Hand-over after the visit: position servo for radio-controlled models

The customer builds model cars, boats and small robots and wants a standard-size digital servo. It takes a pulse signal and turns a horn to the matching angle. Volume is 200,000 a year.

What it must do at 6 V:
- Stall torque 1.99 N m; about 20 W at stall, and no more than 3.5 A through the receiver plug.
- 60 degrees in 0.16 s (375 degrees a second).
- Rated torque 0.66 N m, held for a minute at a time, with rests; that covers 3.3 kg on a 20 mm horn.
- Travel 90 degrees each way on pulses of 0.5 to 2.5 ms. If the electronics fail, the horn must not pass 105 degrees.
- Free play at the horn at most 1.5 degrees.

It must also run on 4.8 V packs, where less speed and torque are accepted.

What it fits:
- A plate cut-out of 41 by 20.7 mm. The servo is tipped in, lead end first.
- Four screws on 10 by 48.6 mm, through rubber mounts with a 4.4 mm neck and a 2.6 mm groove.
- Output axis on the centre line, 10.15 mm from the middle of the screw pattern toward the lead.
- Horns with a 25-tooth spline, 5.9 mm across and 4 mm deep, held by an M3 screw.
- A three-way receiver plug, 2.54 mm pitch, for 0.64 mm square pins, up to 230 mm from the servo.

There is 32 mm of depth behind the plate, and 50 mm overall to the top of the spline. The customer's weight sheet allows 55.6 g with the lead.

It works outdoors in dust and vibration, under a body shell that keeps off rain and spray.

We are a plastics moulder with a small gear shop. The finest hob is module 0.3, and we cannot grind a hole under 3 mm.

## Design

**What the horn does to the inside**

Stall sets the strength. 1.99 N m on a 20 mm horn is 100 N, pulling sideways at the end of the spline. The speed is 62 rpm at the output. A brushed motor small enough for this cut-out runs near 17,000 rpm, so I need about 270 to 1.

The motor stands upright. A 17 mm can leaves about 1.4 mm of plastic each side in a body 20.2 mm wide. I choose a bought 17 x 18 mm iron-core motor: 17,400 rpm free and 10.4 mN m at 3.5 A. Behind the lead and the bridge I count on 9.8 mN m at 3.35 A, which is 20 W at 6 V.

**Folding 274 to 1 into 18 mm of width**

Three stages would save a wheel and its pinion. But the room is 18 mm wide, so a module 0.3 wheel ends at about 58 teeth. With 58/10, 58/12 and 42/13 I reach only 91 to 1. So there are four stages: 10 to 53, 12 to 48, 12 to 48 and 13 to 42, which gives 274. The first three are module 0.3, the finest hob we have; the last is 0.4.

Set out in a row, the four centre distances (9.45, 9, 9 and 11 mm) add up to 38.45 mm, more than the 38.2 mm inside length before any wheel has its radius. So I fold the train. The first and third gears share a centre pin, and the second gear runs on a pin only 0.45 mm off the motor's axis. That pin cannot pass through the motor pinion, so a moulded hood covers the pinion and carries the pin. The second wheel is shaped like a hat and turns round the hood with 0.3 mm of air each side.

At 17,100 rpm under the train's own drag, the output makes 17,100 / 274 = 62.4 rpm, or 60 degrees in 0.16 s. At stall, 9.8 mN m x 274 x 0.74 gives 1.99 N m. The 0.74 is an assumed efficiency.

**Teeth**

The output wheel's pitch radius is 8.4 mm, so its teeth carry 1,990 / 8.4 = 237 N. I estimate 1,650 MPa on the flanks at stall. An aluminium wheel would save about 6 g. Being softer it would see about 1,200 MPa, still well past where its flanks yield. I take 16MnCr5 with case-hardened teeth. The third wheel and the second and third pinions are 42CrMo4 at 50 HRC. The motor's mesh carries only 9.8 / 1.5 = 6.5 N and the next about 28 N, so those gears are brass.

Pinions have 0.3 of positive profile shift, since 10 to 13 teeth would otherwise be undercut more; the wheels give the same amount back. Each of the three pinions on the pins ends in a stub of shortened teeth, pressed into a broached hole in its wheel, so teeth carry the torque and the press can stay light. The pinions' bores are reamed to 2.03 mm for 1.99 mm pins. We cannot grind them after hardening, so the hardened ones stay as reamed.

**Output shaft and bearings**

The teeth push with 237 / cos 20° = 252 N between two bearings 14.15 mm apart. The horn's 100 N acts 6.5 mm beyond the upper one. Between the stops, at worst, the upper bearing takes 131 + 146 = 277 N and the lower 121 + 46 = 167 N. Plain bushes would fit, but at a friction of 0.15 they would eat about 0.15 N m, 7% of the stall torque. I use an MR126 (6 x 12 x 3) above, rated 295 N static, and a 684 (4 x 9 x 2.5) below, rated 225 N.

The outer rings press 0.04 mm tight into the plastic and the journals slip in with 0.01 mm of play, so no assembly force passes through the balls. Between wheel and horn the shaft is thinnest at the 5.2 mm neck under the spline, where the M3 hole runs through it: 81 MPa of shear at stall.

**The hard stop**

A 2 mm pin hangs under the output wheel at 5.7 mm radius and meets a rib on the deck at 95 degrees each way. Stall presses it there with 1,990 / 5.7 = 349 N. That alone puts 349 x 10.05 / 14.15 = 248 N on the lower bearing. The teeth push partly against it and partly across it, which leaves about 240 N. That is over its 225 N, so it must be a stronger one before release. The ribs are braced to the side and end walls and have a hollow that cradles the pin. Only 1.7 mm of height is shared, so the plastic sees about 120 MPa.

**Case**

Two case pieces with a loose gear plate would put another fit between the two bearing seats. I make three mouldings instead. The middle one has a deck that carries the lower bearing, the pins' lower ends and the motor, with gears above and electronics below. The top case has the ears and the upper bearing, and springs over lips that are 0.03 mm tight each side, which centres it without play.

All three are PA6-GF30, injection moulded, with walls of 1 to 1.4 mm. Tall walls have 0.6 degrees of draft and low steps 3. Four 2 x 30 mm thread-forming screws go up through the cover and middle case and reach 4.7 mm into the top. The ears' holes are open to the ends so that the rubber mounts push in sideways.

**Angle, current and wires**

A bought 5 kilohm potentiometer sits under the deck in line with the shaft. Its 220 degrees cover the 190 between the stops. A magnetic sensor would not wear, but it would sit close to a motor whose stray field changes with load. The shaft's slot is 1.49 mm for a 1.5 mm blade, so there is no play, but it must be pushed on. A stamped clamp of 0.6 mm stainless spring steel holds the sensor up against that push.

The board, 17.4 x 19 x 1 mm, lies under the sensor beside the motor. It carries the controller, a 3.3 V regulator and an H-bridge, and measures the motor current. The flat lead leaves through a rubber grommet that the closing cover squeezes.

**Order of work**

1. Bushes and the lower bearing go into the middle case.
2. The sensor, already wired to the board, is clamped; the motor is glued in; board and grommet follow.
3. The first gear is lowered onto the deck and slid under the hood, then both pins go in.
4. Second gear, output gear and third gear follow from above.
5. Top case, cover and four screws close it.

For service the same four screws free the top and the cover together. The glued motor is not meant to be changed.

**Check against the brief**

- Stall torque 1.99 N m: not shown. The sum only just reaches it; the efficiency is to be tested, and a shortfall calls for a stronger motor.
- Supply: 20 W is met. 3.35 A against 3.5 A is not certain, as a cold winding draws more. When the motor reverses, the controller holds the current to 3.5 A, and it must do so at stall too; to be tested.
- Speed: 0.16 s at 6 V by calculation, but with nothing to spare on an estimated drag, so still open; to be tested, and if it is slower the motor's winding must change. On 4.8 V it falls to about 0.20 s and the torque to 1.6 N m, which the brief accepts.
- 0.66 N m for a minute: to be tested. It needs 3.26 mN m and 1.1 A, so 1.1² x 1.7 ohm = 2 W heats the winding, while I expect the closed case to shed about 1 W. It cannot hold this load for hours; the controller counts that heat and folds the drive back before the winding passes 100 °C.
- Travel: met, 90 degrees. The stops stand at 95 against 105, but the ribs' 120 MPa is over the roughly 110 MPa that moist PA6-GF30 bears, so they need steel inserts or a thicker pin. The stop ribs at full stall are to be tested.
- Play: about 1 degree estimated, to be tested.
- Cut-out: met, a 20.2 x 40.5 mm body in 20.7 x 41 mm. The grommet stands 4.5 mm out at the lead end; tipping it in is to be tried in the thickest plate.
- Screw pattern, rubber mounts, shaft position, spline, M3 thread and plug: met, with 10 x 48.6 mm, 4.4 and 2.6 mm, 10.15 mm, 25 teeth on 5.9 x 4 mm, M3 and 2.54 mm pitch.
- Depth and height: met, at most 27.6 mm behind the plate against 32, and 44.2 mm overall against 50.
- Lead: met, about 265 mm outside the case against 230.
- Mass 55.6 g: missed. I estimate 61 g before the wires, of which the steel output gear is about 10 g. I keep the steel for the teeth's sake. An aluminium wheel would still leave 61 - 6 = 55 g before about 4 g of wires, so the customer has to say whether the weight sheet can take 65 g; if not, a lighter motor and gear train have to be worked out.
- Dust and vibration: to be tested. Shaft and seams have no seals, so this servo depends on the body shell, which keeps off spray but not dust. The open upper bearing needs a shield or a shaft seal.
- Volume: open. 1.6 million gears a year have to be planned with the gear shop.

Away from the stops, the tighter of the two bearings is the upper one, 277 N against 295 N. A horn longer than 20 mm eases it; one under about 18 mm overloads it at full stall. That is at the assumed efficiency of 0.74. Freshly greased, the train may reach 0.83, and then the bearing takes 277 x 0.83 / 0.74 = 311 N even with the 20 mm horn. That is over its rating, so one with a higher rating has to be fitted, and its races have to be checked for dents after such stalls.

Nothing has been taken off the weight in the model below. I hold its release until both bearings and the stops are strong enough, and the customer has accepted the 65 g or the weight is down to 55.6 g.

design.py (build123d, millimetres) builds the pieces and their assembly, and ends with product, the parts list, where each made piece names the folder of its shop programs. Its other words: bodies: what moves as one, the first standing still; joins: how the copies of a body hold; joints: a tree, each at 0 in the pose drawn; flexible: thin and springy; couples: gears, screws, belts and cables; cables: drawn only; order: each copy with the way it comes from, and how far; show: about six seconds of the product at work; in_place: wound, tied or threaded where it sits; yearly: how many are made in a year; spec: the ratings, loads, sizes and flows of such a product; drives: what moves each axis; tools: tool points with their payload. Part 1 of 2:

FILE: design.py
"""Standard-size digital servo of the 20 kg-cm class: four spur stages, two ball bearings, 25-tooth spline."""
import math
from collections import namedtuple

from build123d import *


UP = (Align.CENTER, Align.CENTER, Align.MIN)
DOWN = (Align.CENTER, Align.CENTER, Align.MAX)

# ---- Case: x across, y along (motor at -y, lead at +y), z from the floor
CASE_W, CASE_L, HEIGHT = 20.2, 40.5, 44.2
WALL = 1.2
DRAFT, STEEP_DRAFT = 0.6, 3  # degrees: on tall walls, on low steps
CORNER_R, EDGE_R = 0.4, 0.2
ROOT_R = 0.3  # inside corners
LEAD_IN = 0.3  # mouth of every seat
LOW_SEAM_Z, TOP_SEAM_Z = 6.6, 27.6
SCREW_X, SCREW_Y = 7.8, 17.9
SCREW_HOLE_D = 2.2
SCREW_TUBE_R = 2.25
LIP_T, LIP_GRIP = 1.2, 0.03  # the top case's walls spring over the lips by this much a side, which centres it without play
# The moulds are tuned until seats and lips hold 0.03 in size and place; the heights of each case piece stray by 0.1
CLEAR = 0.3  # between fixed pieces that must not bear on each other

GEAR_CHAMFER = 0.1
Teeth = namedtuple("Teeth", "module count shift face thinning chamfer", defaults=[GEAR_CHAMFER])
PRESSURE_ANGLE, SHIFT = 20, 0.3
FAST, SLOW = 0.03, 0.015  # off each tooth of the fast and the slow meshes; with the play on the pins the output has 1 degree of backlash
MOTOR_PINION = Teeth(0.3, 10, SHIFT, 3.0, FAST)
WHEEL_1 = Teeth(0.3, 53, -SHIFT, 1.2, FAST)
PINION_1 = Teeth(0.3, 12, SHIFT, 2.5, FAST, 0.4)  # its long chamfer passes under the output wheel's teeth
WHEEL_2 = Teeth(0.3, 48, -SHIFT, 1.5, FAST)
PINION_2 = Teeth(0.3, 12, SHIFT, 3.1, SLOW)
WHEEL_3 = Teeth(0.3, 48, -SHIFT, 2.2, SLOW)
PINION_3 = Teeth(0.4, 13, SHIFT, 4.7, SLOW)
OUTPUT_WHEEL = Teeth(0.4, 42, -SHIFT, 4.2, SLOW)
# All four gears of the slow meshes are hard: the flanks see 950 MPa at the rated torque and 1650 at stall, the roots 160 and 480
GEAR_HRC, SKIN_HRC, SKIN_DEPTH = 50, 58, 0.1  # right through, and on the output wheel's teeth
END_PLAY, FACE_GAP = 0.25, 0.5  # above each stack, and between wheels that pass each other
PROUD = 0.1  # a thrust face, above what surrounds it
STUB_PRESS = 0.015  # the stub's teeth carry the torque, so the press is light and leaves the pinion's bore free on its pin
# A stub is a pinion's shortened teeth, pressed into its wheel, whose pilot hole clears their hobbed root fillets
Stub = namedtuple("Stub", "d pilot_d length tip_press flank_press", defaults=[STUB_PRESS, STUB_PRESS])
STUB_1 = Stub(3.7, 3.3, WHEEL_1.face + PROUD)
STUB_2 = Stub(3.7, 3.3, 3)  # long, because the second wheel's teeth hang 4 below it
STUB_3 = Stub(5.5, 4.7, WHEEL_3.face + 4 * PROUD, 0.02, -0.02)  # hard in hard: tight on its ground tips only, and keyed by its flanks
STUB_MOUTH, STUB_MOUTH_ANGLE = 0.2, 120
HAT_D, HAT_BORE_D, HAT_CROWN_T, HAT_HUB_D = 10.4, 8.4, 1.2, 6.6  # crown of the second wheel


def tip_d(teeth):
    return teeth.module * (teeth.count + 2 + 2 * teeth.shift)


def root_d(teeth):
    return teeth.module * (teeth.count - 2.5 + 2 * teeth.shift)


def centres(pinion, wheel):
    return pinion.module * (pinion.count + wheel.count) / 2


# ---- Axes, all upright on the centre line
OUTPUT_Y = 10.15
CENTRE_Y = OUTPUT_Y - centres(PINION_3, OUTPUT_WHEEL)
SECOND_Y = CENTRE_Y - centres(PINION_2, WHEEL_3)
MOTOR_Y = CENTRE_Y - centres(MOTOR_PINION, WHEEL_1)
TRAVEL, STOP_ANGLE = 90, 95  # degrees each way: commanded, and to the hard stop

# ---- Undersides in the gear stack, each gear resting on what is below it
DECK_Z, DECK_T = 24.8, 1.4
PINION_1_Z = DECK_Z + 2 * PROUD
WHEEL_1_Z = PINION_1_Z + PROUD
WHEEL_2_Z = WHEEL_1_Z + WHEEL_1.face + FACE_GAP
OUTPUT_Z = PINION_3_Z = PINION_1_Z + STUB_1.length + PINION_1.face
WHEEL_3_Z = PINION_3_Z + PINION_3.face
HAT_TOP_Z = WHEEL_3_Z - FACE_GAP
PINION_2_Z = HAT_TOP_Z - STUB_2.length
TOP_BUSH_Z = WHEEL_3_Z + STUB_3.length + END_PLAY
UPPER_BEARING_Z = WHEEL_3_Z + WHEEL_3.face + FACE_GAP
UNDER_DECK_Z = DECK_Z - DECK_T

# ---- Bearings, pins and bushes
# At stall the teeth push with 252 N between the bearings, and a 20 mm horn pulls with 100 N at the spline's end
Bearing = namedtuple("Bearing", "number bore d width ring_t")
UPPER_BEARING = Bearing("MR126", 6, 12, 3, 0.8)  # open, in the top case: 280 N at worst, static rating 295 N
LOWER_BEARING = Bearing("684", 4, 9, 2.5, 0.6)  # the open, narrow kind, sunk in the deck: 170 N at worst, static rating 225 N
LOWER_BEARING_Z = DECK_Z - LOWER_BEARING.width
SEAT_PRESS, JOURNAL_PLAY = 0.04, 0.01  # the outer rings are pressed into the bare case pieces; the journals slip in, so no press goes through the balls
SEAT_LEAD_IN, RING_RELIEF = 0.2, 0.15
PIN_D, CENTRE_PIN_L, SECOND_PIN_L = 1.99, 15, 10  # 2 f6
PINION_BORE_D = 2.03  # 0.03 of play is left after pressing; the hardened pinions stay as reamed, since no wheel here grinds a bore under 3
BUSH_D, BUSH_BORE_D, BUSH_L, BUSH_BOSS_D = 4, 2, 2, 6.2  # a knurl on BUSH_D bites into the case and is drawn smooth
BUSH_SEAT_D = 3.96
STOP_PIN_D, STOP_PIN_L, STOP_PIN_RADIUS = 2, 6, 5.7  # it hangs under the output wheel and swings over the first wheel
STOP_PIN_Z = WHEEL_1_Z + WHEEL_1.face + FACE_GAP
KNURL_D, KNURL_L = 2.06, 2  # of the stop pin

# ---- Output shaft: the 25-tooth servo spline, 5.9 across, with an M3 thread for the horn screw
SPLINE_TEETH, SPLINE_D, SPLINE_ROOT_D, SPLINE_L = 25, 5.9, 5.3, 4
SPLINE_TIP_LAND, SPLINE_ROOT_LAND, SPLINE_CHAMFER = 0.15, 0.1, 0.4
HORN_THREAD_D, HORN_THREAD_PITCH, HORN_THREAD_L, HORN_HOLE_L, HORN_MOUTH_D = 3, 0.5, 6, 7, 3.5
NECK_D, NECK_R = 5.2, 0.5  # round run-out of the rolled spline; its steel sees 80 MPa of shear at stall
HUB_D, STEM_D = 6.6, 5  # shoulders for the inner rings, above and below the wheel
FOOT_Z = LOWER_BEARING_Z - 0.4  # the shaft's lower end
SLOT_W, SLOT_DEPTH = 1.49, 2  # across that end; it slides onto the sensor's blade with 20 N and no play

# ---- Top case
TOP_W, TOP_L, TOP_WALL = 20, 40.2, 1
SHOULDER_Z, PLATFORM_Z, PAD_Z, BULGE_Z, BOSS_Z = 36.8, 38.8, 39.3, 38.3, 40
CAP_Z = HEIGHT - SPLINE_L
PLATFORM_D, PLATFORM_W, PLATFORM_BLEND_R = 19.6, 17.9, 3
PAD_Y, PAD_L = -8.1, 13.4
LOBE_D, BULGE_D, BOSS_D, CAP_D, SHAFT_HOLE_D = 5, 14, 13.6, 10.6, 6.3
EAR_SPAN, EAR_T, EAR_R = 54.6, 2.6, 1.2
EAR_HOLES_X, EAR_HOLES_Y, EAR_HOLE_D, EAR_SLOT_W = 10, 48.6, 4.4, 2.6  # standard servo mount
EAR_RIB_T, EAR_RIB_H, EAR_BLEND_R = 1.1, 1.5, 0.4
LABEL_W, LABEL_L, LABEL_R, LABEL_T, LABEL_PLAY = 16, 11.4, 1.3, 0.1, 0.1
TOP_BOSS_R, TOP_MOUTH = 2, 0.15  # round the case screws, and the lead-in for the lips

# ---- Motor and sensor
MOTOR_D, MOTOR_L, MOTOR_PLAY = 17, 18, 0.1
MOTOR_Z = DECK_Z - 3  # the front face
MOTOR_BOSS_D, MOTOR_BOSS_H, MOTOR_BOSS_PLAY = 4.7, 1.2, 0.02
MOTOR_SHAFT_D, MOTOR_SHAFT_L, MOTOR_PINION_BORE_D = 1.5, 4.8, 1.45
VOLTS, MOTOR_OHMS = 6, 1.7
MOTOR_TAG_X, MOTOR_TAG = 5.5, (0.3, 1.6, 2)
POT_W, POT_H = 9.5, 5
POT_PILOT_D, POT_PILOT_H, POT_PILOT_PLAY, POT_SHAFT_D, POT_BLADE_T = 4.4, 1, 0.04, 2.5, 1.5
POT_Z = FOOT_Z - CLEAR - POT_PILOT_H  # the front face
POT_PIN_Y, POT_PIN_PITCH, POT_PIN = -3.8, 2.5, (0.8, 0.3, 2.3)
POT_GAP, POT_CHEEK_T, POT_CHEEK_H, POT_BOSS_D = 0.2, 1, 3.5, 3.4  # beside the body stand two cheeks, each with a screw boss
POT_RIB_R, POT_RIB_PITCH, POT_RIB_CRUSH = 0.4, 7, 0.04  # four ribs on the cheeks are crushed by the body and keep it from turning
POT_SCREW_X = (POT_W + POT_BOSS_D) / 2 + POT_GAP

# ---- Sensor clamp: two arms lie on the bosses, and the tongue between them is drawn 0.4 into the sensor's back, which it holds on its seat while the output gear slides on
CLAMP_T, CLAMP_GAP, CLAMP_R, CLAMP_HOLE_D = 0.6, 0.5, 0.6, 1.9
CLAMP_Z = POT_Z - POT_H - CLAMP_GAP  # the bosses' ends
CLAMP_ARM_W, CLAMP_SPINE_Y, CLAMP_SPINE_W = 3.5, 3.4, 2
TONGUE_W, TONGUE_Y, TONGUE_L, TONGUE_ANGLE, TONGUE_BEND_R = 4.4, 2.7, 3.7, 13, 4 * CLAMP_T

# ---- Gear deck
PARTITION_T = 1
HOOD_D, HOOD_ROOF_T = 7.8, 1
HOOD_ROOF_Z = MOTOR_Z + MOTOR_SHAFT_L + FACE_GAP
HOOD_MOUTH_Y = CENTRE_Y - tip_d(WHEEL_1) / 2 - 0.35
STOP_T, STOP_CRADLE = 1.6, 0.5
LIP_H, END_LIP_L, SIDE_LIP_L, SIDE_LIP_Y = 1, 9.2, 6, 12  # the lip at the lead end runs into the braces of both stop ribs

# ---- Bottom cover
COVER_W, COVER_L, COVER_R = 20, 40.3, 3.2
RECESS_R, RECESS_Z = 2, 2.3

# ---- Board
BOARD_W, BOARD_L, BOARD_T, BOARD_Y, BOARD_Z = 17.4, 19, 1, 9.2, 9.2
BOARD_NOTCH, BOARD_R, BOARD_PLAY = 3.4, 0.6, 0.25
LEDGE_YS, LEDGE_W, LEDGE_X, POST_PLAY = (3.5, 14), 1, 7.9, 0.05  # ledges above the board's edges and posts below them
POST_YS = (LEDGE_YS[0], 13.1)  # the second pair stands clear of the cover's screw bosses
LEAD_PADS = [(x, 13) for x in (-2.2, 0, 2.2)]  # ground, supply, signal
MOTOR_PADS = [(x, 1.5) for x in (-MOTOR_TAG_X, MOTOR_TAG_X)]
POT_PADS = [(x, 17) for x in (-POT_PIN_PITCH, 0, POT_PIN_PITCH)]  # 3.3 V, wiper, ground
POWER_HOLE_D, SIGNAL_HOLE_D = 1, 0.7
SENSOR_WIRE_D, SENSOR_LOOP_H = 0.6, 3  # the wires are 32 long, so the board can be held clear of the case; they fold up beside the sensor

# ---- Screws: thread-forming, cross recess PH0
Screw = namedtuple("Screw", "d length head_d head_h pitch pilot_d")
CASE_SCREW = Screw(2, 30, 3.2, 1.3, 0.8, 1.7)
POT_SCREW = Screw(1.7, 5, 3, 1.2, 0.6, 1.45)

# ---- Grommet, lead and plug
WIRE_D, LEAD_Z = 1.4, 5
GROMMET_W, GROMMET_H, GROMMET_T = 7.2, 4.8, 1.3
NOSE_W, NOSE_H, NOSE_L, NOSE_TAPER = 6.4, 3.8, 3.2, 5
GROMMET_NECK_W, GROMMET_NECK_Z, GROMMET_BACK_T = 6, 3.4, 1
GROMMET_SLOT = (3 * WIRE_D, WIRE_D)
GROMMET_SQUEEZE = 0.4  # closing the cover presses the 2.2 of rubber above and below the lead by 18%
GROMMET_NECK_L = WALL + (CASE_L - COVER_L) / 2
HANK = [  # the middle core from grommet to plug: x, y, z, and the roll of the flat lead in degrees
    (0, CASE_L / 2 + GROMMET_T + NOSE_L, LEAD_Z, 0), (-0.3, 30, 4.8, 38), (-4.7, 39.1, 6.4, 53), (-13, 53.5, 10.5, 50),
    (-20.8, 75.5, 14.1, 40), (-27.6, 88.2, 21.2, 12), (-30.4, 94, 23.3, -5), (-33.5, 99.1, 20.6, -5),
    (-33.9, 99.3, 17, -8), (-28.8, 91.4, 12.2, -4), (-19.7, 73.9, 10, -9), (-10, 52.5, 1.4, -3),
    (-5.9, 46.9, 1.4, 0), (-4.5, 45.8, 3.7, 0), (-4.1, 47.4, 7.3, 0), (-4.8, 50.6, 8.6, 6),
    (-15.5, 73, 11.8, 38), (-22.8, 89.1, 13.1, 43), (-28.2, 99.2, 15.3, 37), (-30.8, 98.7, 18, 15),
    (-31.7, 94.2, 20.4, 8), (-26.3, 87.1, 18.4, 17), (-17.7, 74, 12.9, 46), (-13, 62.8, 11.2, 68)]
HANK_HEADING, HANK_RISE = 22, 14  # degrees from +y, and from the floor
PLUG_HEADING, PLUG_RISE = 200, -13
PLUG_W, PLUG_L, PLUG_T, PLUG_PITCH = 7.9, 14.2, 2.7, 2.54  # three-way servo socket for 0.64 square pins
PLUG_KEY_L, PLUG_KEY = 9, 0.6
CONTACT_W, CONTACT_T, CONTACT_BOX_L, CONTACT_CRIMP_L = 1.7, 0.2, 5, 6.5
CAVITY_W = CONTACT_W + 0.1
LATCH_Y, LATCH_L, LATCH_W, WINDOW_L = 5.5, 2.6, 1.1, 4.8
TIE_AT, TIE_W, TIE_T = (-18.5, 73.4, 12), 3.8, 0.25
TIE_LOOP = [(-3.3, 0.8), (-3.2, -3), (1, -3.6), (5.1, 0.9), (0.2, 4)]
TIE_NECK = [(0.2, 0.4, 3.7), (0, 0.9, 4.9), (-0.3, 1.2, 6), (-0.7, 1.5, 7.3)]
TIE_TAILS = [[((1.6, -2.2, 6.7), 1.6, 35), ((4.2, -6, 5.6), 1.9, 45), ((6.9, -10, 4.4), 2.6, 25)],  # place, width, roll
             [((-1.5, 3.5, 7.2), 1.9, 100), ((-2.6, 5.8, 7.3), 1.6, 60), ((-3.5, 7.8, 8), 1.7, 90)]]


def lean(height, draft=DRAFT):
    """How far a drafted wall moves over that height."""
    return height * math.tan(math.radians(draft))


def level(z):
    return Plane.XY.offset(z)


def corners(z=0):
    """The four case screws."""
    return [(sx * SCREW_X, sy * SCREW_Y, z) for sx in (-1, 1) for sy in (-1, 1)]


def polar(radius, angle):
    return radius * math.cos(angle), radius * math.sin(angle)


def half_tooth(teeth, radius):
    """Half the angle that an involute tooth takes at that radius."""
    alpha, pitch_r = math.radians(PRESSURE_ANGLE), teeth.module * teeth.count / 2
    thickness = teeth.module * (math.pi / 2 + 2 * teeth.shift * math.tan(alpha)) - teeth.thinning
    roll = math.acos(min(pitch_r * math.cos(alpha) / radius, 1))
    return thickness / 2 / pitch_r + (math.tan(alpha) - alpha) - (math.tan(roll) - roll)


def tooth_gaps(teeth):
    """The gaps that the hob cuts; a tooth stands on +x."""
    root, tip = root_d(teeth) / 2, tip_d(teeth) / 2 + 0.02
    base = teeth.module * teeth.count / 2 * math.cos(math.radians(PRESSURE_ANGLE))
    start, pitch = max(root, base), 2 * math.pi / teeth.count
    radii = (start, (start + tip) / 2, tip)
    with BuildSketch(mode=Mode.PRIVATE) as gap:
        with BuildLine():
            left = [polar(r, half_tooth(teeth, r)) for r in (root, *radii)]
            right = [polar(r, pitch - half_tooth(teeth, r)) for r in (root, *radii)]
            for flank in (left, right):
                ThreePointArc(*flank[1:])
                if start > root:
                    Line(*flank[:2])
            ThreePointArc(left[0], polar(root, pitch / 2), right[0])
            Polyline(left[-1], polar(tip + teeth.module, pitch / 2), right[-1])
        make_face()
    return Sketch([gap.face().rotate(Axis.Z, math.degrees(k * pitch)) for k in range(teeth.count)])


def stub_outline(pinion, stub, past=0, steps=4):
    """The broached hole that takes a pinion's stub; it follows the flanks and the round tips of its teeth."""
    inner, outer = stub.pilot_d / 2 - 0.02, (stub.d - stub.tip_press) / 2 + past
    radii, pitch = [inner + (outer - inner) * k / steps for k in range(steps + 1)], 2 * math.pi / pinion.count
    side = [(r, half_tooth(pinion, r) - stub.flank_press / 2 / r) for r in radii]
    tip = [(outer, side[-1][1] * (2 * k / steps - 1)) for k in range(1, steps)]
    return [polar(r, k * pitch + a) for k in range(pinion.count) for r, a in [(r, -a) for r, a in side] + tip + side[::-1]]


def spline_groove(past=0.2):
    """One straight-flanked groove of the spline, on +x, carried past the tips by that share of its flanks."""
    tip_r, root_r = SPLINE_D / 2, SPLINE_ROOT_D / 2
    root, tip = Vector(root_r, SPLINE_ROOT_LAND / 2), Vector(polar(tip_r, math.pi / SPLINE_TEETH - SPLINE_TIP_LAND / 2 / tip_r))
    end = tip + (tip - root) * past
    return [(end.X, end.Y), (root.X, root.Y), (root.X, -root.Y), (end.X, -end.Y)]


def section(points, y=0):
    """Half a round piece's section, as (radius, z), beside the upright axis at y."""
    with BuildSketch(Plane.XZ.offset(-y), mode=Mode.PRIVATE) as half:
        Polygon(*points, align=None)
    return half.sketch


def upright(y):
    return Axis((0, y, 0), (0, 0, 1))


def seat(d, z, depth, lead_in=LEAD_IN):
    """Section of a blind seat with a lead-in; a negative depth goes down."""
    return [(0, z), (d / 2 + lead_in, z), (d / 2, z + math.copysign(lead_in, depth)), (d / 2, z + depth), (0, z + depth)]


def bearing_seat(bearing, z, way):
    """Section of a bearing's seat from its mouth at z, upward (1) or downward (-1). Its shoulder touches the outer ring only."""
    floor_z, relief_r = z + way * bearing.width, bearing.d / 2 - bearing.ring_t
    bore = seat(bearing.d - SEAT_PRESS, z, way * bearing.width, SEAT_LEAD_IN)[:-1]
    return [*bore, (relief_r, floor_z), (relief_r, floor_z + way * RING_RELIEF), (0, floor_z + way * RING_RELIEF)]


def pilot_hole(screw, depth):
    """The cored hole in which a screw forms its thread, from z = 0 upward."""
    radius = screw.pilot_d / 2
    with BuildPart(mode=Mode.PRIVATE) as hole:
        Cone(radius, radius - lean(depth), depth, align=UP)
        Cone(radius + LEAD_IN, 0, radius + LEAD_IN, align=UP)
    return hole.part


# ---------------------------------------------------------------- case

def make_top_case():
    ceiling_z, vault_z = SHOULDER_Z - WALL, PLATFORM_Z - TOP_WALL
    ear_top_z, pad_end_y = TOP_SEAM_Z + EAR_T, PAD_Y - PAD_L / 2
    with BuildPart() as case:
        with BuildSketch(level(TOP_SEAM_Z)):
            RectangleRounded(TOP_W, TOP_L, CORNER_R)
        extrude(amount=SHOULDER_Z - TOP_SEAM_Z, taper=DRAFT)

        # Mounting ears with open holes and soft edges, a blend at the root and a rib each
        with BuildPart() as ears:
            with BuildSketch(level(TOP_SEAM_Z)):
                RectangleRounded(TOP_W, EAR_SPAN, EAR_R)
                with GridLocations(EAR_HOLES_X, EAR_HOLES_Y, 2, 2):
                    Circle(EAR_HOLE_D / 2, mode=Mode.SUBTRACT)
                with GridLocations(EAR_HOLES_X, EAR_SPAN, 2, 2):
                    Rectangle(EAR_SLOT_W, EAR_SPAN - EAR_HOLES_Y, mode=Mode.SUBTRACT)
            extrude(amount=EAR_T, taper=DRAFT)
            jaws = [e for e in ears.edges() if abs(e.center().Z - TOP_SEAM_Z - EAR_T / 2) < EDGE_R and abs(e.center().Y) > EAR_HOLES_Y / 2 + WALL]
            fillet([e for e in jaws if abs(e.center().X) < EAR_HOLES_X / 2 + EAR_SLOT_W], CORNER_R)
            fillet(ears.edges().group_by(Axis.Z)[-1], EDGE_R)
        root_y = TOP_L / 2 - lean(EAR_T + EAR_BLEND_R)
        with BuildSketch(Plane.YZ):
            with Locations((0, ear_top_z)):
                Rectangle(2 * (root_y + EAR_BLEND_R), EAR_BLEND_R, align=(Align.CENTER, Align.MIN))
            with Locations((0, ear_top_z + EAR_BLEND_R)), GridLocations(2 * (root_y + EAR_BLEND_R), 0, 2, 1):
                Circle(EAR_BLEND_R, mode=Mode.SUBTRACT)
        extrude(amount=TOP_W / 2 - CORNER_R, both=True)
        rib_tip, rib_root = EAR_SPAN / 2 - CORNER_R, TOP_L / 2 - CORNER_R
        with BuildSketch(Plane.YZ):
            Polygon((-rib_tip, ear_top_z), (rib_tip, ear_top_z), (rib_root, ear_top_z + EAR_RIB_H), (-rib_root, ear_top_z + EAR_RIB_H), align=None)
        extrude(amount=EAR_RIB_T / 2, both=True)

        # Platform, label pad with its lobe over the centre pin, bulge and stepped shaft boss
        with BuildPart() as step:
            with BuildSketch(level(SHOULDER_Z)) as plan:
                with Locations((0, OUTPUT_Y)):
                    Circle(PLATFORM_D / 2)
                    Rectangle(PLATFORM_W, OUTPUT_Y - PAD_Y, align=(Align.CENTER, Align.MAX))
                fillet([v for v in plan.vertices() if CENTRE_Y < v.Y < OUTPUT_Y - WALL], PLATFORM_BLEND_R)
            extrude(amount=PLATFORM_Z - SHOULDER_Z, taper=STEEP_DRAFT)
            fillet(step.edges().group_by(Axis.Z)[-1], EDGE_R)
        for y, d, z in ((SECOND_Y, BULGE_D, BULGE_Z), (OUTPUT_Y, BOSS_D, BOSS_Z)):
            with BuildPart() as step:
                with Locations((0, y, SHOULDER_Z)):
                    Cone(d / 2, d / 2 - lean(z - SHOULDER_Z, STEEP_DRAFT), z - SHOULDER_Z, align=UP)
                fillet(step.edges().group_by(Axis.Z)[-1], EDGE_R)
        with BuildPart() as step:
            with BuildSketch(level(SHOULDER_Z)):
                with Locations((0, PAD_Y)):
                    Rectangle(PLATFORM_W, PAD_L)
            extrude(amount=PAD_Z - SHOULDER_Z, taper=STEEP_DRAFT)
            fillet(step.edges() - step.edges().group_by(Axis.Z)[0], EDGE_R)
        with Locations((0, CENTRE_Y, PLATFORM_Z)):
            Cone(LOBE_D / 2, LOBE_D / 2 - EDGE_R / 2, PAD_Z - PLATFORM_Z, align=UP)
        with Locations((0, OUTPUT_Y, BOSS_Z)):
            Cone(CAP_D / 2, CAP_D / 2 - EDGE_R / 2, CAP_Z - BOSS_Z, align=UP)
        with BuildSketch(level(PAD_Z)):
            with Locations((0, PAD_Y)):
                RectangleRounded(LABEL_W + 2 * LABEL_PLAY, LABEL_L + 2 * LABEL_PLAY, LABEL_R + LABEL_PLAY)
        extrude(amount=-LABEL_T, mode=Mode.SUBTRACT)

        # Gear room between the screw bosses, and the vault under the platform
        with BuildPart(mode=Mode.SUBTRACT) as room:
            with BuildSketch(level(TOP_SEAM_Z)) as plan:
                Rectangle(TOP_W - 2 * TOP_WALL, TOP_L - 2 * TOP_WALL)
                with Locations(*corners()):
                    Circle(TOP_BOSS_R, mode=Mode.SUBTRACT)
                fillet(plan.vertices(), 2 * ROOT_R)
            extrude(amount=ceiling_z - TOP_SEAM_Z, taper=DRAFT)
            fillet(room.edges().group_by(Axis.Z)[-1], ROOT_R)
        chamfer(max(case.faces().sort_by(Axis.Z)[0].inner_wires(), key=lambda wire: wire.length).edges(), TOP_MOUTH)
        with BuildPart(mode=Mode.SUBTRACT) as vault:
            with BuildSketch(level(ceiling_z - ROOT_R)):
                with Locations((0, OUTPUT_Y)):
                    RectangleRounded(PLATFORM_W - 2 * TOP_WALL, OUTPUT_Y - pad_end_y - WALL, 2 * ROOT_R, align=(Align.CENTER, Align.MAX))
            extrude(amount=vault_z - ceiling_z + ROOT_R, taper=STEEP_DRAFT)
            fillet(vault.edges().group_by(Axis.Z)[-1], ROOT_R)
        for y, d, z in ((OUTPUT_Y, PLATFORM_D, vault_z), (SECOND_Y, BULGE_D, BULGE_Z - WALL)):
            with BuildPart(mode=Mode.SUBTRACT) as vault:
                with Locations((0, y, ceiling_z)):
                    Cone(d / 2 - WALL, d / 2 - WALL - lean(z - ceiling_z, STEEP_DRAFT), z - ceiling_z, align=UP)
                fillet(vault.edges().group_by(Axis.Z)[-1], ROOT_R)
        with Locations(*corners(TOP_SEAM_Z)):
            add(pilot_hole(CASE_SCREW, ceiling_z - TOP_SEAM_Z), mode=Mode.SUBTRACT)

        # Seats of the upper bearing and the two pin bushes
        bush_boss_z = TOP_BUSH_Z + PROUD
        for y, d, z in ((OUTPUT_Y, UPPER_BEARING.d + 2 * WALL, UPPER_BEARING_Z), (CENTRE_Y, BUSH_BOSS_D, bush_boss_z), (SECOND_Y, BUSH_BOSS_D, bush_boss_z)):
            with Locations((0, y, z)):
                Cone(d / 2, d / 2 + lean(vault_z - z, STEEP_DRAFT), vault_z - z, align=UP)
        for y in (CENTRE_Y, SECOND_Y):
            revolve(section(seat(BUSH_SEAT_D, bush_boss_z, BUSH_L - PROUD), y), upright(y), mode=Mode.SUBTRACT)
        revolve(section(bearing_seat(UPPER_BEARING, UPPER_BEARING_Z, 1), OUTPUT_Y), upright(OUTPUT_Y), mode=Mode.SUBTRACT)
        with Locations((0, OUTPUT_Y, UPPER_BEARING_Z)):
            Cylinder(SHAFT_HOLE_D / 2, HEIGHT - UPPER_BEARING_Z, align=UP, mode=Mode.SUBTRACT)
    return case.part


def hood_window():
    """Plan of the deck's opening under the hood's roof, through which the first wheel reaches the motor pinion."""
    with BuildSketch(mode=Mode.PRIVATE) as window:
        with Locations((0, SECOND_Y)):
            Circle(HOOD_D / 2 + EDGE_R)
        with Locations((0, HOOD_MOUTH_Y)):
            Rectangle(CASE_W, HOOD_D, align=(Align.CENTER, Align.MIN), mode=Mode.INTERSECT)
    return window.sketch


def make_middle_case():
    height, depth = TOP_SEAM_Z - LOW_SEAM_Z, UNDER_DECK_Z - LOW_SEAM_Z
    rim_w, rim_l = (size - 2 * (lean(height) + WALL) for size in (CASE_W, CASE_L))
    pocket_r, pilot_r = (MOTOR_D + MOTOR_PLAY) / 2, (MOTOR_BOSS_D + MOTOR_BOSS_PLAY) / 2
    with BuildPart() as case:
        with BuildSketch(level(LOW_SEAM_Z)):
            RectangleRounded(CASE_W, CASE_L, CORNER_R)
        extrude(amount=height, taper=DRAFT)

        # Motor pocket, and the room of board and sensor
        with BuildPart(mode=Mode.SUBTRACT) as room:
            with Locations((0, MOTOR_Y, LOW_SEAM_Z)):
                Cone(pocket_r + lean(depth), pocket_r, depth, align=UP)
                Cone(pocket_r + lean(depth) + LEAD_IN, pocket_r, 2 * LEAD_IN, align=UP)
            with BuildSketch(level(LOW_SEAM_Z)) as plan:
                with Locations((0, MOTOR_Y)):
                    Rectangle(CASE_W - 2 * WALL, CASE_L / 2 - WALL - MOTOR_Y, align=(Align.CENTER, Align.MIN))
                    Circle(pocket_r + lean(depth) + PARTITION_T, mode=Mode.SUBTRACT)
                with Locations(*corners()):
                    Circle(SCREW_TUBE_R - lean(depth), mode=Mode.SUBTRACT)
                fillet(plan.vertices(), 2 * ROOT_R)
            extrude(amount=depth, taper=DRAFT)
            fillet(room.edges().group_by(Axis.Z)[-1], ROOT_R)
        with BuildSketch(level(BOARD_Z + BOARD_T)):
            with Locations(*[(side * (LEDGE_X + WALL / 2), y) for side in (-1, 1) for y in LEDGE_YS]):
                Rectangle(WALL, LEDGE_W)
        extrude(amount=UNDER_DECK_Z - BOARD_Z - BOARD_T, taper=-DRAFT)

        # Cup of the lower bearing, against which the sensor stands
        cup_r, cup_h = LOWER_BEARING.d / 2 + WALL, UNDER_DECK_Z - POT_Z
        with Locations((0, OUTPUT_Y, POT_Z)):
            Cone(cup_r, cup_r + lean(cup_h, STEEP_DRAFT), cup_h, align=UP)

        # Cheeks with crush ribs key the sensor's square body, and two bosses take its clamp
        cheek_z = POT_Z - POT_CHEEK_H
        with BuildSketch(level(cheek_z)):
            with Locations((0, OUTPUT_Y)), PolarLocations(POT_W / 2 + POT_GAP, 2):
                Rectangle(POT_CHEEK_T, POT_W, align=(Align.MIN, Align.CENTER))
        extrude(amount=UNDER_DECK_Z - cheek_z, taper=-DRAFT)
        with Locations((0, OUTPUT_Y, cheek_z + 1)), GridLocations(POT_W + 2 * (POT_RIB_R - POT_RIB_CRUSH), POT_RIB_PITCH, 2, 2):
            Cylinder(POT_RIB_R, UNDER_DECK_Z - cheek_z - 1, align=UP)
            Cone(POT_RIB_R / 4, POT_RIB_R, 1, align=DOWN)
        with BuildSketch(level(CLAMP_Z)):
            with Locations((0, OUTPUT_Y)), PolarLocations(POT_SCREW_X, 2):
                Circle(POT_BOSS_D / 2 - lean(POT_CHEEK_H))
                Rectangle(rim_w / 2 + WALL / 4 - POT_SCREW_X, WALL, align=(Align.MIN, Align.CENTER))
        extrude(amount=UNDER_DECK_Z - CLAMP_Z, taper=-DRAFT)
        with Locations((0, OUTPUT_Y, CLAMP_Z)), GridLocations(2 * POT_SCREW_X, 0, 2, 1):
            add(pilot_hole(POT_SCREW, UNDER_DECK_Z - CLAMP_Z), mode=Mode.SUBTRACT)

        # Sunken gear deck with corner posts, and lips that locate the top case
        with BuildSketch(level(DECK_Z)):
            Rectangle(rim_w, rim_l)
            with Locations(*corners()):
                Circle(SCREW_TUBE_R, mode=Mode.SUBTRACT)
        extrude(amount=TOP_SEAM_Z - DECK_Z, mode=Mode.SUBTRACT)
        lip_w, lip_l = (size - 2 * (TOP_WALL - LIP_GRIP - lean(TOP_SEAM_Z - DECK_Z)) - LIP_T for size in (TOP_W, TOP_L))
        with BuildSketch(level(DECK_Z)):
            with GridLocations(0, lip_l, 1, 2):
                Rectangle(END_LIP_L, LIP_T)
            with GridLocations(lip_w, 2 * SIDE_LIP_Y, 2, 2):
                Rectangle(LIP_T, SIDE_LIP_L)
        extrude(amount=TOP_SEAM_Z + LIP_H - DECK_Z, taper=DRAFT)
        chamfer(case.edges().group_by(Axis.Z)[-1], EDGE_R)
        waist = height / 2
        with Locations(*corners(LOW_SEAM_Z + waist)):
            Cone(SCREW_HOLE_D / 2, SCREW_HOLE_D / 2 + lean(waist), waist, align=UP, mode=Mode.SUBTRACT)
            Cone(SCREW_HOLE_D / 2 + lean(waist), SCREW_HOLE_D / 2, waist, align=DOWN, mode=Mode.SUBTRACT)

        # Two ribs, braced to the side and end walls, cradle the stop pin, which presses with 350 N at stall
        pin_x, pin_y = polar(STOP_PIN_RADIUS, math.radians(STOP_ANGLE - 90))
        face_y, stop_h = OUTPUT_Y + pin_y + STOP_PIN_D / 2 - STOP_CRADLE, OUTPUT_Z - CLEAR - DECK_Z
        inner_x, rim_h = LOWER_BEARING.d / 2, TOP_SEAM_Z - DECK_Z
        with BuildPart() as stop:
            with BuildSketch(level(DECK_Z)):
                with Locations((inner_x, face_y)):
                    Rectangle(lip_w / 2 - inner_x, STOP_T, align=Align.MIN)
                    Rectangle(STOP_T, SCREW_Y - SCREW_TUBE_R - face_y, align=Align.MIN)
            extrude(amount=stop_h, taper=DRAFT)
            with BuildSketch(level(DECK_Z)):
                with Locations((inner_x, face_y)):
                    Rectangle(STOP_T, rim_l / 2 + CLEAR - face_y, align=Align.MIN)
            extrude(amount=rim_h, taper=DRAFT)
            with Locations((pin_x, OUTPUT_Y + pin_y, DECK_Z)):
                Cone(STOP_PIN_D / 2, STOP_PIN_D / 2 + lean(stop_h), stop_h, align=UP, mode=Mode.SUBTRACT)
            mirror(about=Plane.YZ)

        # Seat of the lower bearing, and in line with it the hole for the sensor's pilot
        revolve(section(bearing_seat(LOWER_BEARING, DECK_Z, -1), OUTPUT_Y), upright(OUTPUT_Y), mode=Mode.SUBTRACT)
        with Locations((0, OUTPUT_Y, DECK_Z)):
            way_r = (LOWER_BEARING.d - SEAT_PRESS) / 2 + SEAT_LEAD_IN
            Cone(way_r, way_r + lean(stop_h), stop_h, align=UP, mode=Mode.SUBTRACT)
        revolve(section(seat(POT_PILOT_D + POT_PILOT_PLAY, POT_Z, LOWER_BEARING_Z - POT_Z), OUTPUT_Y), upright(OUTPUT_Y), mode=Mode.SUBTRACT)

        # Boss of the centre pin, and the ring that the motor stands against
        for y, d in ((CENTRE_Y, BUSH_BOSS_D), (MOTOR_Y, 2 * (pilot_r + WALL))):
            with Locations((0, y, MOTOR_Z)):
                Cone(d / 2, d / 2 + lean(UNDER_DECK_Z - MOTOR_Z, STEEP_DRAFT), UNDER_DECK_Z - MOTOR_Z, align=UP)
        with Locations((0, CENTRE_Y, DECK_Z)):
            Cone(BUSH_BOSS_D / 2, BUSH_BOSS_D / 2 - PROUD, PROUD, align=UP)
        revolve(section(seat(BUSH_SEAT_D, PINION_1_Z - PROUD, PROUD - BUSH_L), CENTRE_Y), upright(CENTRE_Y), mode=Mode.SUBTRACT)

        # Hood over the motor pinion, open toward the first wheel; it carries the second pin's bush
        roof_top_z = HOOD_ROOF_Z + HOOD_ROOF_T
        for d, z0, z1 in ((HOOD_D, DECK_Z, roof_top_z), (BUSH_BOSS_D, roof_top_z, PINION_2_Z - PROUD)):
            with Locations((0, SECOND_Y, z0)):
                Cone(d / 2, d / 2 - lean(z1 - z0), z1 - z0, align=UP)
        revolve(section(seat(BUSH_SEAT_D, PINION_2_Z - PROUD, PROUD - BUSH_L), SECOND_Y), upright(SECOND_Y), mode=Mode.SUBTRACT)
        with Locations((0, MOTOR_Y, MOTOR_Z)):
            Cone(pilot_r, pilot_r - lean(HOOD_ROOF_Z - MOTOR_Z), HOOD_ROOF_Z - MOTOR_Z, align=UP, mode=Mode.SUBTRACT)
            Cone(pilot_r + LEAD_IN, 0, pilot_r + LEAD_IN, align=UP, mode=Mode.SUBTRACT)
        extrude(hood_window().moved(Pos(Z=MOTOR_Z)), HOOD_ROOF_Z - MOTOR_Z, taper=DRAFT, mode=Mode.SUBTRACT)
    return case.part


def make_bottom_cover():
    post_w = CASE_W / 2 - WALL - POST_PLAY - LEDGE_X
    with BuildPart() as cover:
        with BuildSketch(level(LOW_SEAM_Z)):
            Rectangle(COVER_W, COVER_L)
        extrude(amount=-LOW_SEAM_Z, taper=DRAFT)
        fillet(cover.edges().group_by(Axis.Z)[0], COVER_R)
        fillet([e for e in cover.edges() if abs(e.center().X) > SCREW_X and abs(e.center().Y) > SCREW_Y], CORNER_R)
        with BuildPart(mode=Mode.SUBTRACT) as room:
            with BuildSketch(level(LOW_SEAM_Z)):
                Rectangle(COVER_W - 2 * WALL, COVER_L - 2 * WALL)
            extrude(amount=WALL - LOW_SEAM_Z, taper=DRAFT)
            fillet(room.edges().group_by(Axis.Z)[0], COVER_R - WALL)
            with BuildSketch(level(LOW_SEAM_Z)):  # the end wall gives way to the motor
                with Locations((0, MOTOR_Y)):
                    Circle(MOTOR_D / 2 + CLEAR)
                Rectangle(SCREW_X, COVER_L, mode=Mode.INTERSECT)
            extrude(amount=MOTOR_Z - MOTOR_L - CLEAR - LOW_SEAM_Z, taper=DRAFT)
            with Locations(*corners()):
                Cone(SCREW_TUBE_R, SCREW_TUBE_R - lean(LOW_SEAM_Z, STEEP_DRAFT) / 2, LOW_SEAM_Z, align=UP, mode=Mode.SUBTRACT)
                Cone(RECESS_R + WALL, RECESS_R + WALL - lean(RECESS_Z + WALL, STEEP_DRAFT), RECESS_Z + WALL, align=UP, mode=Mode.SUBTRACT)

        # Open corner recesses for the screw heads
        with BuildSketch(level(RECESS_Z)):
            with GridLocations(2 * (SCREW_X + RECESS_R), 2 * (SCREW_Y + RECESS_R), 2, 2):
                RectangleRounded(4 * RECESS_R, 4 * RECESS_R, RECESS_R)
        extrude(amount=-RECESS_Z, taper=-STEEP_DRAFT, mode=Mode.SUBTRACT)
        with Locations(*corners(RECESS_Z)):
            Cone(SCREW_HOLE_D / 2, SCREW_HOLE_D / 2 + lean(LOW_SEAM_Z - RECESS_Z), LOW_SEAM_Z - RECESS_Z, align=UP, mode=Mode.SUBTRACT)

        # Posts that locate the cover in the middle case and trap the board under its ledges
        with BuildSketch(level(WALL)):
            with Locations(*[(side * (LEDGE_X + post_w / 2), y) for side in (-1, 1) for y in POST_YS]):
                Rectangle(post_w + 2 * lean(LOW_SEAM_Z - WALL), WALL)
        extrude(amount=BOARD_Z - BOARD_PLAY - WALL, taper=DRAFT)

        # Ring behind the motor, and the grommet's notch
        ring_h, ring_r = MOTOR_Z - MOTOR_L - CLEAR - WALL, MOTOR_BOSS_D / 2 + LEAD_IN
        revolve(section([(ring_r, WALL), (ring_r + WALL, WALL), (ring_r + WALL - lean(ring_h, STEEP_DRAFT), WALL + ring_h), (ring_r + lean(ring_h, STEEP_DRAFT), WALL + ring_h)], MOTOR_Y), upright(MOTOR_Y))
        with BuildSketch(level(LOW_SEAM_Z)):
            with Locations((0, COVER_L / 2)):
                Rectangle(GROMMET_NECK_W + 2 * lean(LOW_SEAM_Z - GROMMET_NECK_Z), 4 * WALL)
        extrude(amount=GROMMET_NECK_Z - LOW_SEAM_Z, taper=DRAFT, mode=Mode.SUBTRACT)
    return cover.part


def make_label():
    with BuildPart() as label:
        with BuildSketch():
            RectangleRounded(LABEL_W, LABEL_L, LABEL_R)
        extrude(amount=LABEL_T)
    return label.part


def clamp_outline():
    """Corners of the sensor clamp, with its tongue and the gaps beside it still uncut."""
    end_x, back_y = POT_SCREW_X + CLAMP_ARM_W / 2, CLAMP_SPINE_Y + CLAMP_SPINE_W
    half = [(end_x, -CLAMP_ARM_W / 2), (end_x, CLAMP_ARM_W / 2), (end_x - CLAMP_ARM_W, back_y)]
    return half + [(-x, y) for x, y in half[::-1]]


def clamp_gap(tongue_end_y):
    """Corners of the opening between the clamp's arms, round a tongue that ends at that y."""
    arm_x = POT_SCREW_X - CLAMP_ARM_W / 2
    half = [(arm_x, -CLAMP_ARM_W), (arm_x, CLAMP_SPINE_Y), (TONGUE_W / 2, CLAMP_SPINE_Y), (TONGUE_W / 2, tongue_end_y)]
    return half + [(-x, y) for x, y in half[::-1]]


def make_sensor_clamp():
    """The screw heads bear on z = 0; the tongue points to -y and rises."""
    with BuildPart() as clamp:
        with BuildSketch() as plan:
            Polygon(*clamp_outline(), align=None)
            fillet(plan.vertices(), CLAMP_R)
            with BuildSketch(mode=Mode.SUBTRACT) as gap:
                Polygon(*clamp_gap(TONGUE_Y), align=None)
                fillet(gap.vertices().group_by(Axis.Y)[-1], CLAMP_R)
            with GridLocations(2 * POT_SCREW_X, 0, 2, 1):
                Circle(CLAMP_HOLE_D / 2, mode=Mode.SUBTRACT)
        extrude(amount=CLAMP_T)
        root = clamp.faces().filter_by(Axis.Y).sort_by_distance((0, TONGUE_Y, 0))[0]
        revolve(root, Axis((0, TONGUE_Y, CLAMP_T + TONGUE_BEND_R), (-1, 0, 0)), TONGUE_ANGLE)
        extrude(clamp.faces().filter_by(GeomType.PLANE).sort_by(Axis.Z, reverse=True).filter_by(lambda face: face.normal_at().Y < -0.9)[0], TONGUE_L)
    return clamp.part


def make_grommet():
    """Along z, which is the lead's axis; the flange lies on the case at z = 0, and y is up."""
    neck_h = LOW_SEAM_Z - GROMMET_NECK_Z + GROMMET_SQUEEZE
    with BuildPart() as grommet:
        with BuildSketch():
            RectangleRounded(GROMMET_W, GROMMET_H, CORNER_R)
        extrude(amount=GROMMET_T)
        with BuildSketch(level(GROMMET_T)):
            RectangleRounded(NOSE_W, NOSE_H, NOSE_H / 3)
        extrude(amount=NOSE_L, taper=NOSE_TAPER)
        with Locations((0, GROMMET_NECK_Z - GROMMET_SQUEEZE / 2 - LEAD_Z)):  # neck and inner flange
            Box(GROMMET_NECK_W, neck_h, GROMMET_NECK_L, align=(Align.CENTER, Align.MIN, Align.MAX))
            with Locations((0, 0, -GROMMET_NECK_L)):
                Box(GROMMET_W, neck_h + CORNER_R, GROMMET_BACK_T, align=(Align.CENTER, Align.MIN, Align.MAX))
        with BuildSketch():
            SlotOverall(*GROMMET_SLOT)
        extrude(amount=GROMMET_T + NOSE_L, both=True, mode=Mode.SUBTRACT)
    return grommet.part


# ---------------------------------------------------------------- gears

def pinion_blank(pinion, stub):
    """Section of a pinion's outside, from the stub's end."""
    c, stub_r, tip_r, length = GEAR_CHAMFER, stub.d / 2, tip_d(pinion) / 2, stub.length + pinion.face
    return [(stub_r - 2 * c, 0), (stub_r, 2 * c), (stub_r, stub.length), (tip_r, stub.length), (tip_r, length - pinion.chamfer), (tip_r - pinion.chamfer, length)]


def make_pinion(pinion, stub):
    length = stub.length + pinion.face
    with BuildPart() as gear:
        revolve(section([(0, 0), *pinion_blank(pinion, stub), (0, length)]), Axis.Z)
        Cylinder(PINION_BORE_D / 2, length, align=UP, mode=Mode.SUBTRACT)
        chamfer(gear.edges().filter_by(GeomType.CIRCLE).group_by(SortBy.RADIUS)[0], GEAR_CHAMFER)
        extrude(tooth_gaps(pinion), length, dir=(0, 0, 1), mode=Mode.SUBTRACT)
    return gear.part


def make_pinion_1():
    return make_pinion(PINION_1, STUB_1)


def make_pinion_2():
    return make_pinion(PINION_2, STUB_2)


def make_pinion_3():
    return make_pinion(PINION_3, STUB_3)


def disc_blank(teeth):
    """Section of a plain wheel's rim."""
    c, tip_r = GEAR_CHAMFER, tip_d(teeth) / 2
    return [(tip_r - c, 0), (tip_r, c), (tip_r, teeth.face - c), (tip_r - c, teeth.face)]


def make_wheel(wheel, blank, pinion, stub):
    """blank: the section from the axis round to the axis. The stub goes in from the top."""
    height = max(z for r, z in blank)
    with BuildPart() as gear:
        revolve(section(blank), Axis.Z)
        with Locations((0, 0, height)):
            CounterSinkHole(stub.pilot_d / 2, stub.d / 2 + STUB_MOUTH, height, STUB_MOUTH_ANGLE)
        with BuildSketch():
            Polygon(*stub_outline(pinion, stub, STUB_PRESS), align=None)
            Circle((stub.d - stub.tip_press) / 2, mode=Mode.INTERSECT)
        extrude(amount=height, mode=Mode.SUBTRACT)
        extrude(tooth_gaps(wheel), wheel.face, dir=(0, 0, 1), mode=Mode.SUBTRACT)
    return gear.part


def make_wheel_1():
    return make_wheel(WHEEL_1, [(0, 0), *disc_blank(WHEEL_1), (0, WHEEL_1.face)], PINION_1, STUB_1)

HAT_H = HAT_TOP_Z - WHEEL_2_Z
HAT_DEPTH = PINION_2_Z + PROUD - WHEEL_2_Z
HAT_OUTSIDE = [
    *disc_blank(WHEEL_2), (HAT_D / 2, WHEEL_2.face), (HAT_D / 2, HAT_DEPTH + HAT_CROWN_T - LEAD_IN), (HAT_D / 2 - LEAD_IN, HAT_DEPTH + HAT_CROWN_T),
    (HAT_HUB_D / 2, HAT_DEPTH + HAT_CROWN_T), (HAT_HUB_D / 2, HAT_H - LEAD_IN), (HAT_HUB_D / 2 - LEAD_IN, HAT_H)]
HAT_INSIDE = [(HAT_BORE_D / 2 + LEAD_IN, 0), (HAT_BORE_D / 2, LEAD_IN), (HAT_BORE_D / 2, HAT_DEPTH)]


def make_wheel_2():
    return make_wheel(WHEEL_2, [(0, HAT_DEPTH), *HAT_INSIDE[::-1], *HAT_OUTSIDE, (0, HAT_H)], PINION_2, STUB_2)


def make_wheel_3():
    return make_wheel(WHEEL_3, [(0, 0), *disc_blank(WHEEL_3), (0, WHEEL_3.face)], PINION_3, STUB_3)


def make_motor_pinion():
    with BuildPart() as gear:
        revolve(section([(0, 0), *disc_blank(MOTOR_PINION), (0, MOTOR_PINION.face)]), Axis.Z)
        Cylinder(MOTOR_PINION_BORE_D / 2, MOTOR_PINION.face, align=UP, mode=Mode.SUBTRACT)
        chamfer(gear.edges().filter_by(GeomType.CIRCLE).group_by(SortBy.RADIUS)[0], GEAR_CHAMFER)
        extrude(tooth_gaps(MOTOR_PINION), MOTOR_PINION.face, dir=(0, 0, 1), mode=Mode.SUBTRACT)
    return gear.part


# Heights on the output gear, from its lower end
OUTPUT_L, STEM_START, RIM_START, SPLINE_START = (z - FOOT_Z for z in (HEIGHT, DECK_Z, OUTPUT_Z, CAP_Z))
RIM_END, HUB_TOP, NECK_START = RIM_START + OUTPUT_WHEEL.face, UPPER_BEARING_Z - END_PLAY - FOOT_Z, SPLINE_START - 2 * NECK_R
LOWER_JOURNAL_D, UPPER_JOURNAL_D = (bearing.bore - JOURNAL_PLAY for bearing in (LOWER_BEARING, UPPER_BEARING))


def output_blank(stock=0):
    """Section of the output gear's outside, without the neck; stock lies on the diameter of both journals."""
    lower_r, upper_r, spline_r = (LOWER_JOURNAL_D + stock) / 2, (UPPER_JOURNAL_D + stock) / 2, SPLINE_D / 2
    return [(LOWER_JOURNAL_D / 2 - LEAD_IN, 0), (lower_r, LEAD_IN + stock / 2), (lower_r, STEM_START), (STEM_D / 2, STEM_START), (STEM_D / 2, RIM_START),
            *[(r, RIM_START + z) for r, z in disc_blank(OUTPUT_WHEEL)], (HUB_D / 2, RIM_END), (HUB_D / 2, HUB_TOP), (upper_r, HUB_TOP),
            (upper_r, NECK_START - LEAD_IN), (spline_r, NECK_START), (spline_r, OUTPUT_L - SPLINE_CHAMFER), (spline_r - SPLINE_CHAMFER, OUTPUT_L)]


def make_output_gear():
    with BuildPart() as gear:
        revolve(section([(0, 0), *output_blank(), (0, OUTPUT_L)]), Axis.Z)
        with Locations((0, 0, NECK_START + NECK_R)):
            Torus(NECK_D / 2 + NECK_R, NECK_R, mode=Mode.SUBTRACT)
        extrude(tooth_gaps(OUTPUT_WHEEL).moved(Pos(Z=RIM_START)), OUTPUT_WHEEL.face, dir=(0, 0, 1), mode=Mode.SUBTRACT)
        with BuildSketch(level(NECK_START + NECK_R)):
            with PolarLocations(0, SPLINE_TEETH):
                Polygon(*spline_groove(), align=None)
        extrude(amount=SPLINE_L + NECK_R, mode=Mode.SUBTRACT)
        with Locations((0, 0, OUTPUT_L)):
            CounterSinkHole(HORN_THREAD_D / 2, HORN_MOUTH_D / 2, HORN_THREAD_L, 90)
            Hole((HORN_THREAD_D - HORN_THREAD_PITCH) / 2, HORN_HOLE_L)
        Box(STEM_D, SLOT_W, SLOT_DEPTH, align=UP, mode=Mode.SUBTRACT)
        with Locations((0, -STOP_PIN_RADIUS, RIM_START)):
            Cylinder(STOP_PIN_D / 2, OUTPUT_WHEEL.face, align=UP, mode=Mode.SUBTRACT)
    return gear.part


BUSH_OUTSIDE = [(BUSH_D / 2 - 2 * GEAR_CHAMFER, 0), (BUSH_D / 2, LEAD_IN), (BUSH_D / 2, BUSH_L - GEAR_CHAMFER), (BUSH_D / 2 - GEAR_CHAMFER, BUSH_L)]


def make_pin_bush():
    with BuildPart() as bush:
        revolve(section([(0, 0), *BUSH_OUTSIDE, (0, BUSH_L)]), Axis.Z)
        with Locations((0, 0, BUSH_L)):
            CounterSinkHole(BUSH_BORE_D / 2, BUSH_BORE_D / 2 + LEAD_IN, BUSH_L, 90)
    return bush.part


# ---------------------------------------------------------------- board

def make_control_board():
    with BuildPart() as board:
        with BuildSketch() as outline:
            with Locations((0, BOARD_Y)):
                Rectangle(BOARD_W, BOARD_L)
            with Locations((0, BOARD_Y + BOARD_L / 2)), GridLocations(BOARD_W, 0, 2, 1):
                Rectangle(2 * BOARD_NOTCH, 2 * BOARD_NOTCH, mode=Mode.SUBTRACT)
            fillet(outline.vertices(), BOARD_R)
            with Locations(*LEAD_PADS, *MOTOR_PADS):
                Circle(POWER_HOLE_D / 2, mode=Mode.SUBTRACT)
            with Locations(*POT_PADS):
                Circle(SIGNAL_HOLE_D / 2, mode=Mode.SUBTRACT)
        extrude(amount=BOARD_T)
    return board.part


# ---------------------------------------------------------------- bought parts

def make_motor_can():
    """The front face lies on z = 0."""
    with BuildPart() as can:
        Cylinder(MOTOR_D / 2, MOTOR_L, align=DOWN)
        fillet(can.edges().group_by(Axis.Z)[-1], 2 * CORNER_R)
        chamfer(can.edges().group_by(Axis.Z)[0], LEAD_IN)
        Cylinder(MOTOR_BOSS_D / 2, MOTOR_BOSS_H, align=UP)
        with Locations((0, 0, -MOTOR_L)):
            Cylinder(MOTOR_BOSS_D / 2, MOTOR_BOSS_H, align=DOWN)
        fillet(can.edges().group_by(Axis.Z)[0] + can.edges().group_by(Axis.Z)[-1], LEAD_IN)
        with Locations((0, 0, -MOTOR_L)), GridLocations(2 * MOTOR_TAG_X, 0, 2, 1):
            Box(*MOTOR_TAG, align=DOWN)
        with Locations((0, 0, MOTOR_BOSS_H)):
            Hole(MOTOR_SHAFT_D / 2 + 0.02, MOTOR_L + MOTOR_BOSS_H)
    return can.part


def make_motor_shaft():
    with BuildPart() as shaft:
        with Locations((0, 0, MOTOR_SHAFT_L)):
            Cylinder(MOTOR_SHAFT_D / 2, MOTOR_SHAFT_L + MOTOR_L - CLEAR, align=DOWN)
        chamfer(shaft.edges().filter_by(GeomType.CIRCLE), 2 * GEAR_CHAMFER)
    return shaft.part


def make_potentiometer_body():
    """The face that seats under the bearing's cup lies on z = 0."""
    with BuildPart() as body:
        with BuildSketch():
            RectangleRounded(POT_W, POT_W, 2 * CORNER_R)
        extrude(amount=-POT_H)
        Cylinder(POT_PILOT_D / 2, POT_PILOT_H, align=UP)
        with Locations((0, POT_PIN_Y, -POT_H)), GridLocations(POT_PIN_PITCH, 0, 3, 1):
            Box(*POT_PIN, align=DOWN)
        with Locations((0, 0, POT_PILOT_H)):
            Hole(POT_SHAFT_D / 2 + 0.02, POT_H)
    return body.part


def make_potentiometer_shaft():
    with BuildPart() as shaft:
        with Locations((0, 0, POT_PILOT_H - POT_H + CLEAR)):
            Cylinder(POT_SHAFT_D / 2, POT_H - CLEAR, align=UP)
        with BuildSketch(level(POT_PILOT_H)):
            Circle(POT_SHAFT_D / 2)
            Rectangle(POT_SHAFT_D, POT_BLADE_T, mode=Mode.INTERSECT)
        extrude(amount=SLOT_DEPTH)
        chamfer(shaft.edges().group_by(Axis.Z)[-1], LEAD_IN)
    return shaft.part


def make_inner_ring(bearing):
    with BuildPart() as ring:
        Cylinder(bearing.bore / 2 + bearing.ring_t, bearing.width, align=UP)
        Cylinder(bearing.bore / 2, bearing.width, align=UP, mode=Mode.SUBTRACT)
        chamfer(ring.edges().filter_by(GeomType.CIRCLE).group_by(SortBy.RADIUS)[0], RING_RELIEF)
    return ring.part


def make_outer_ring(bearing):
    with BuildPart() as ring:
        Cylinder(bearing.d / 2, bearing.width, align=UP)
        chamfer(ring.edges().filter_by(GeomType.CIRCLE), RING_RELIEF)
        with Locations((0, 0, 0), (0, 0, bearing.width)):
            Cylinder(bearing.d / 2 - bearing.ring_t, 2 * RING_RELIEF, mode=Mode.SUBTRACT)
        Cylinder(bearing.bore / 2 + bearing.ring_t + 0.02, bearing.width, align=UP, mode=Mode.SUBTRACT)
    return ring.part


def make_pin(d, length):
    with BuildPart() as pin:
        Cylinder(d / 2, length, align=UP)
        chamfer(pin.edges().filter_by(GeomType.CIRCLE), RING_RELIEF)
    return pin.part


def make_stop_pin():
    with BuildPart() as pin:
        add(make_pin(STOP_PIN_D, STOP_PIN_L))
        with Locations((0, 0, STOP_PIN_L - KNURL_L - LEAD_IN)):
            Cylinder(KNURL_D / 2, KNURL_L, align=UP)
    return pin.part


def make_screw(screw):
    """The head bears on z = 0 and the shank points to -z."""
    with BuildPart() as part:
        Cylinder(screw.head_d / 2, screw.head_h, align=UP)
        fillet(part.edges().group_by(Axis.Z)[-1], 0.6 * screw.head_h)
        Cylinder(screw.d / 2, screw.length, align=DOWN)
        chamfer(part.edges().group_by(Axis.Z)[0], screw.d / 5)
        with BuildSketch(level(screw.head_h)):
            Rectangle(screw.d, screw.d / 4)
            Rectangle(screw.d / 4, screw.d)
        extrude(amount=-0.7 * screw.head_h, taper=8, mode=Mode.SUBTRACT)
    return part.part


def make_plug_housing():
    """The lead enters at y = 0; the latches face -z."""
    with BuildPart() as plug:
        with BuildSketch(Plane.XZ):
            Rectangle(PLUG_W, PLUG_T)
        extrude(amount=-PLUG_L)
        with BuildSketch(Plane.XZ.offset(-PLUG_L)):  # two bevelled edges key the plug
            with Locations((-PLUG_W / 2, PLUG_T / 2), (PLUG_W / 2, PLUG_T / 2)):
                RegularPolygon(PLUG_KEY, 4)
        extrude(amount=PLUG_KEY_L, mode=Mode.SUBTRACT)
        with GridLocations(PLUG_PITCH, 0, 3, 1):
            along = (Align.CENTER, Align.MIN, Align.CENTER)
            Box(CAVITY_W, PLUG_L - 1, CAVITY_W, align=along, mode=Mode.SUBTRACT)
            Box(1, PLUG_L, 1, align=along, mode=Mode.SUBTRACT)
        with BuildSketch(level(-PLUG_T / 2)):
            with Locations((0, LATCH_Y)), GridLocations(PLUG_PITCH, 0, 3, 1):
                Rectangle(CAVITY_W, WINDOW_L, align=(Align.CENTER, Align.MIN))
                Rectangle(LATCH_W, LATCH_L, align=(Align.CENTER, Align.MIN), mode=Mode.SUBTRACT)
        extrude(amount=PLUG_T / 2, mode=Mode.SUBTRACT)
        with Locations((0, LATCH_Y + LATCH_L, -PLUG_T / 2)), GridLocations(PLUG_PITCH, 0, 3, 1):  # barbs
            Box(LATCH_W, LATCH_W, PLUG_T / 3, align=(Align.CENTER, Align.MAX, Align.MIN))
    return plug.part


def make_plug_contact():
    """A square socket ahead of y = 0, and its crimp channel behind."""
    with BuildPart() as contact:
        with BuildSketch(Plane.XZ):
            Rectangle(CONTACT_W, CONTACT_W)
            Rectangle(CONTACT_W - 2 * CONTACT_T, CONTACT_W - 2 * CONTACT_T, mode=Mode.SUBTRACT)
        extrude(amount=-CONTACT_BOX_L)
        with BuildSketch(Plane.XZ):
            Rectangle(CONTACT_W, CONTACT_W / 2, align=(Align.CENTER, Align.MIN))
            Rectangle(CONTACT_W - 2 * CONTACT_T, CONTACT_W - 2 * CONTACT_T, mode=Mode.SUBTRACT)
        extrude(amount=CONTACT_CRIMP_L)
    return contact.part
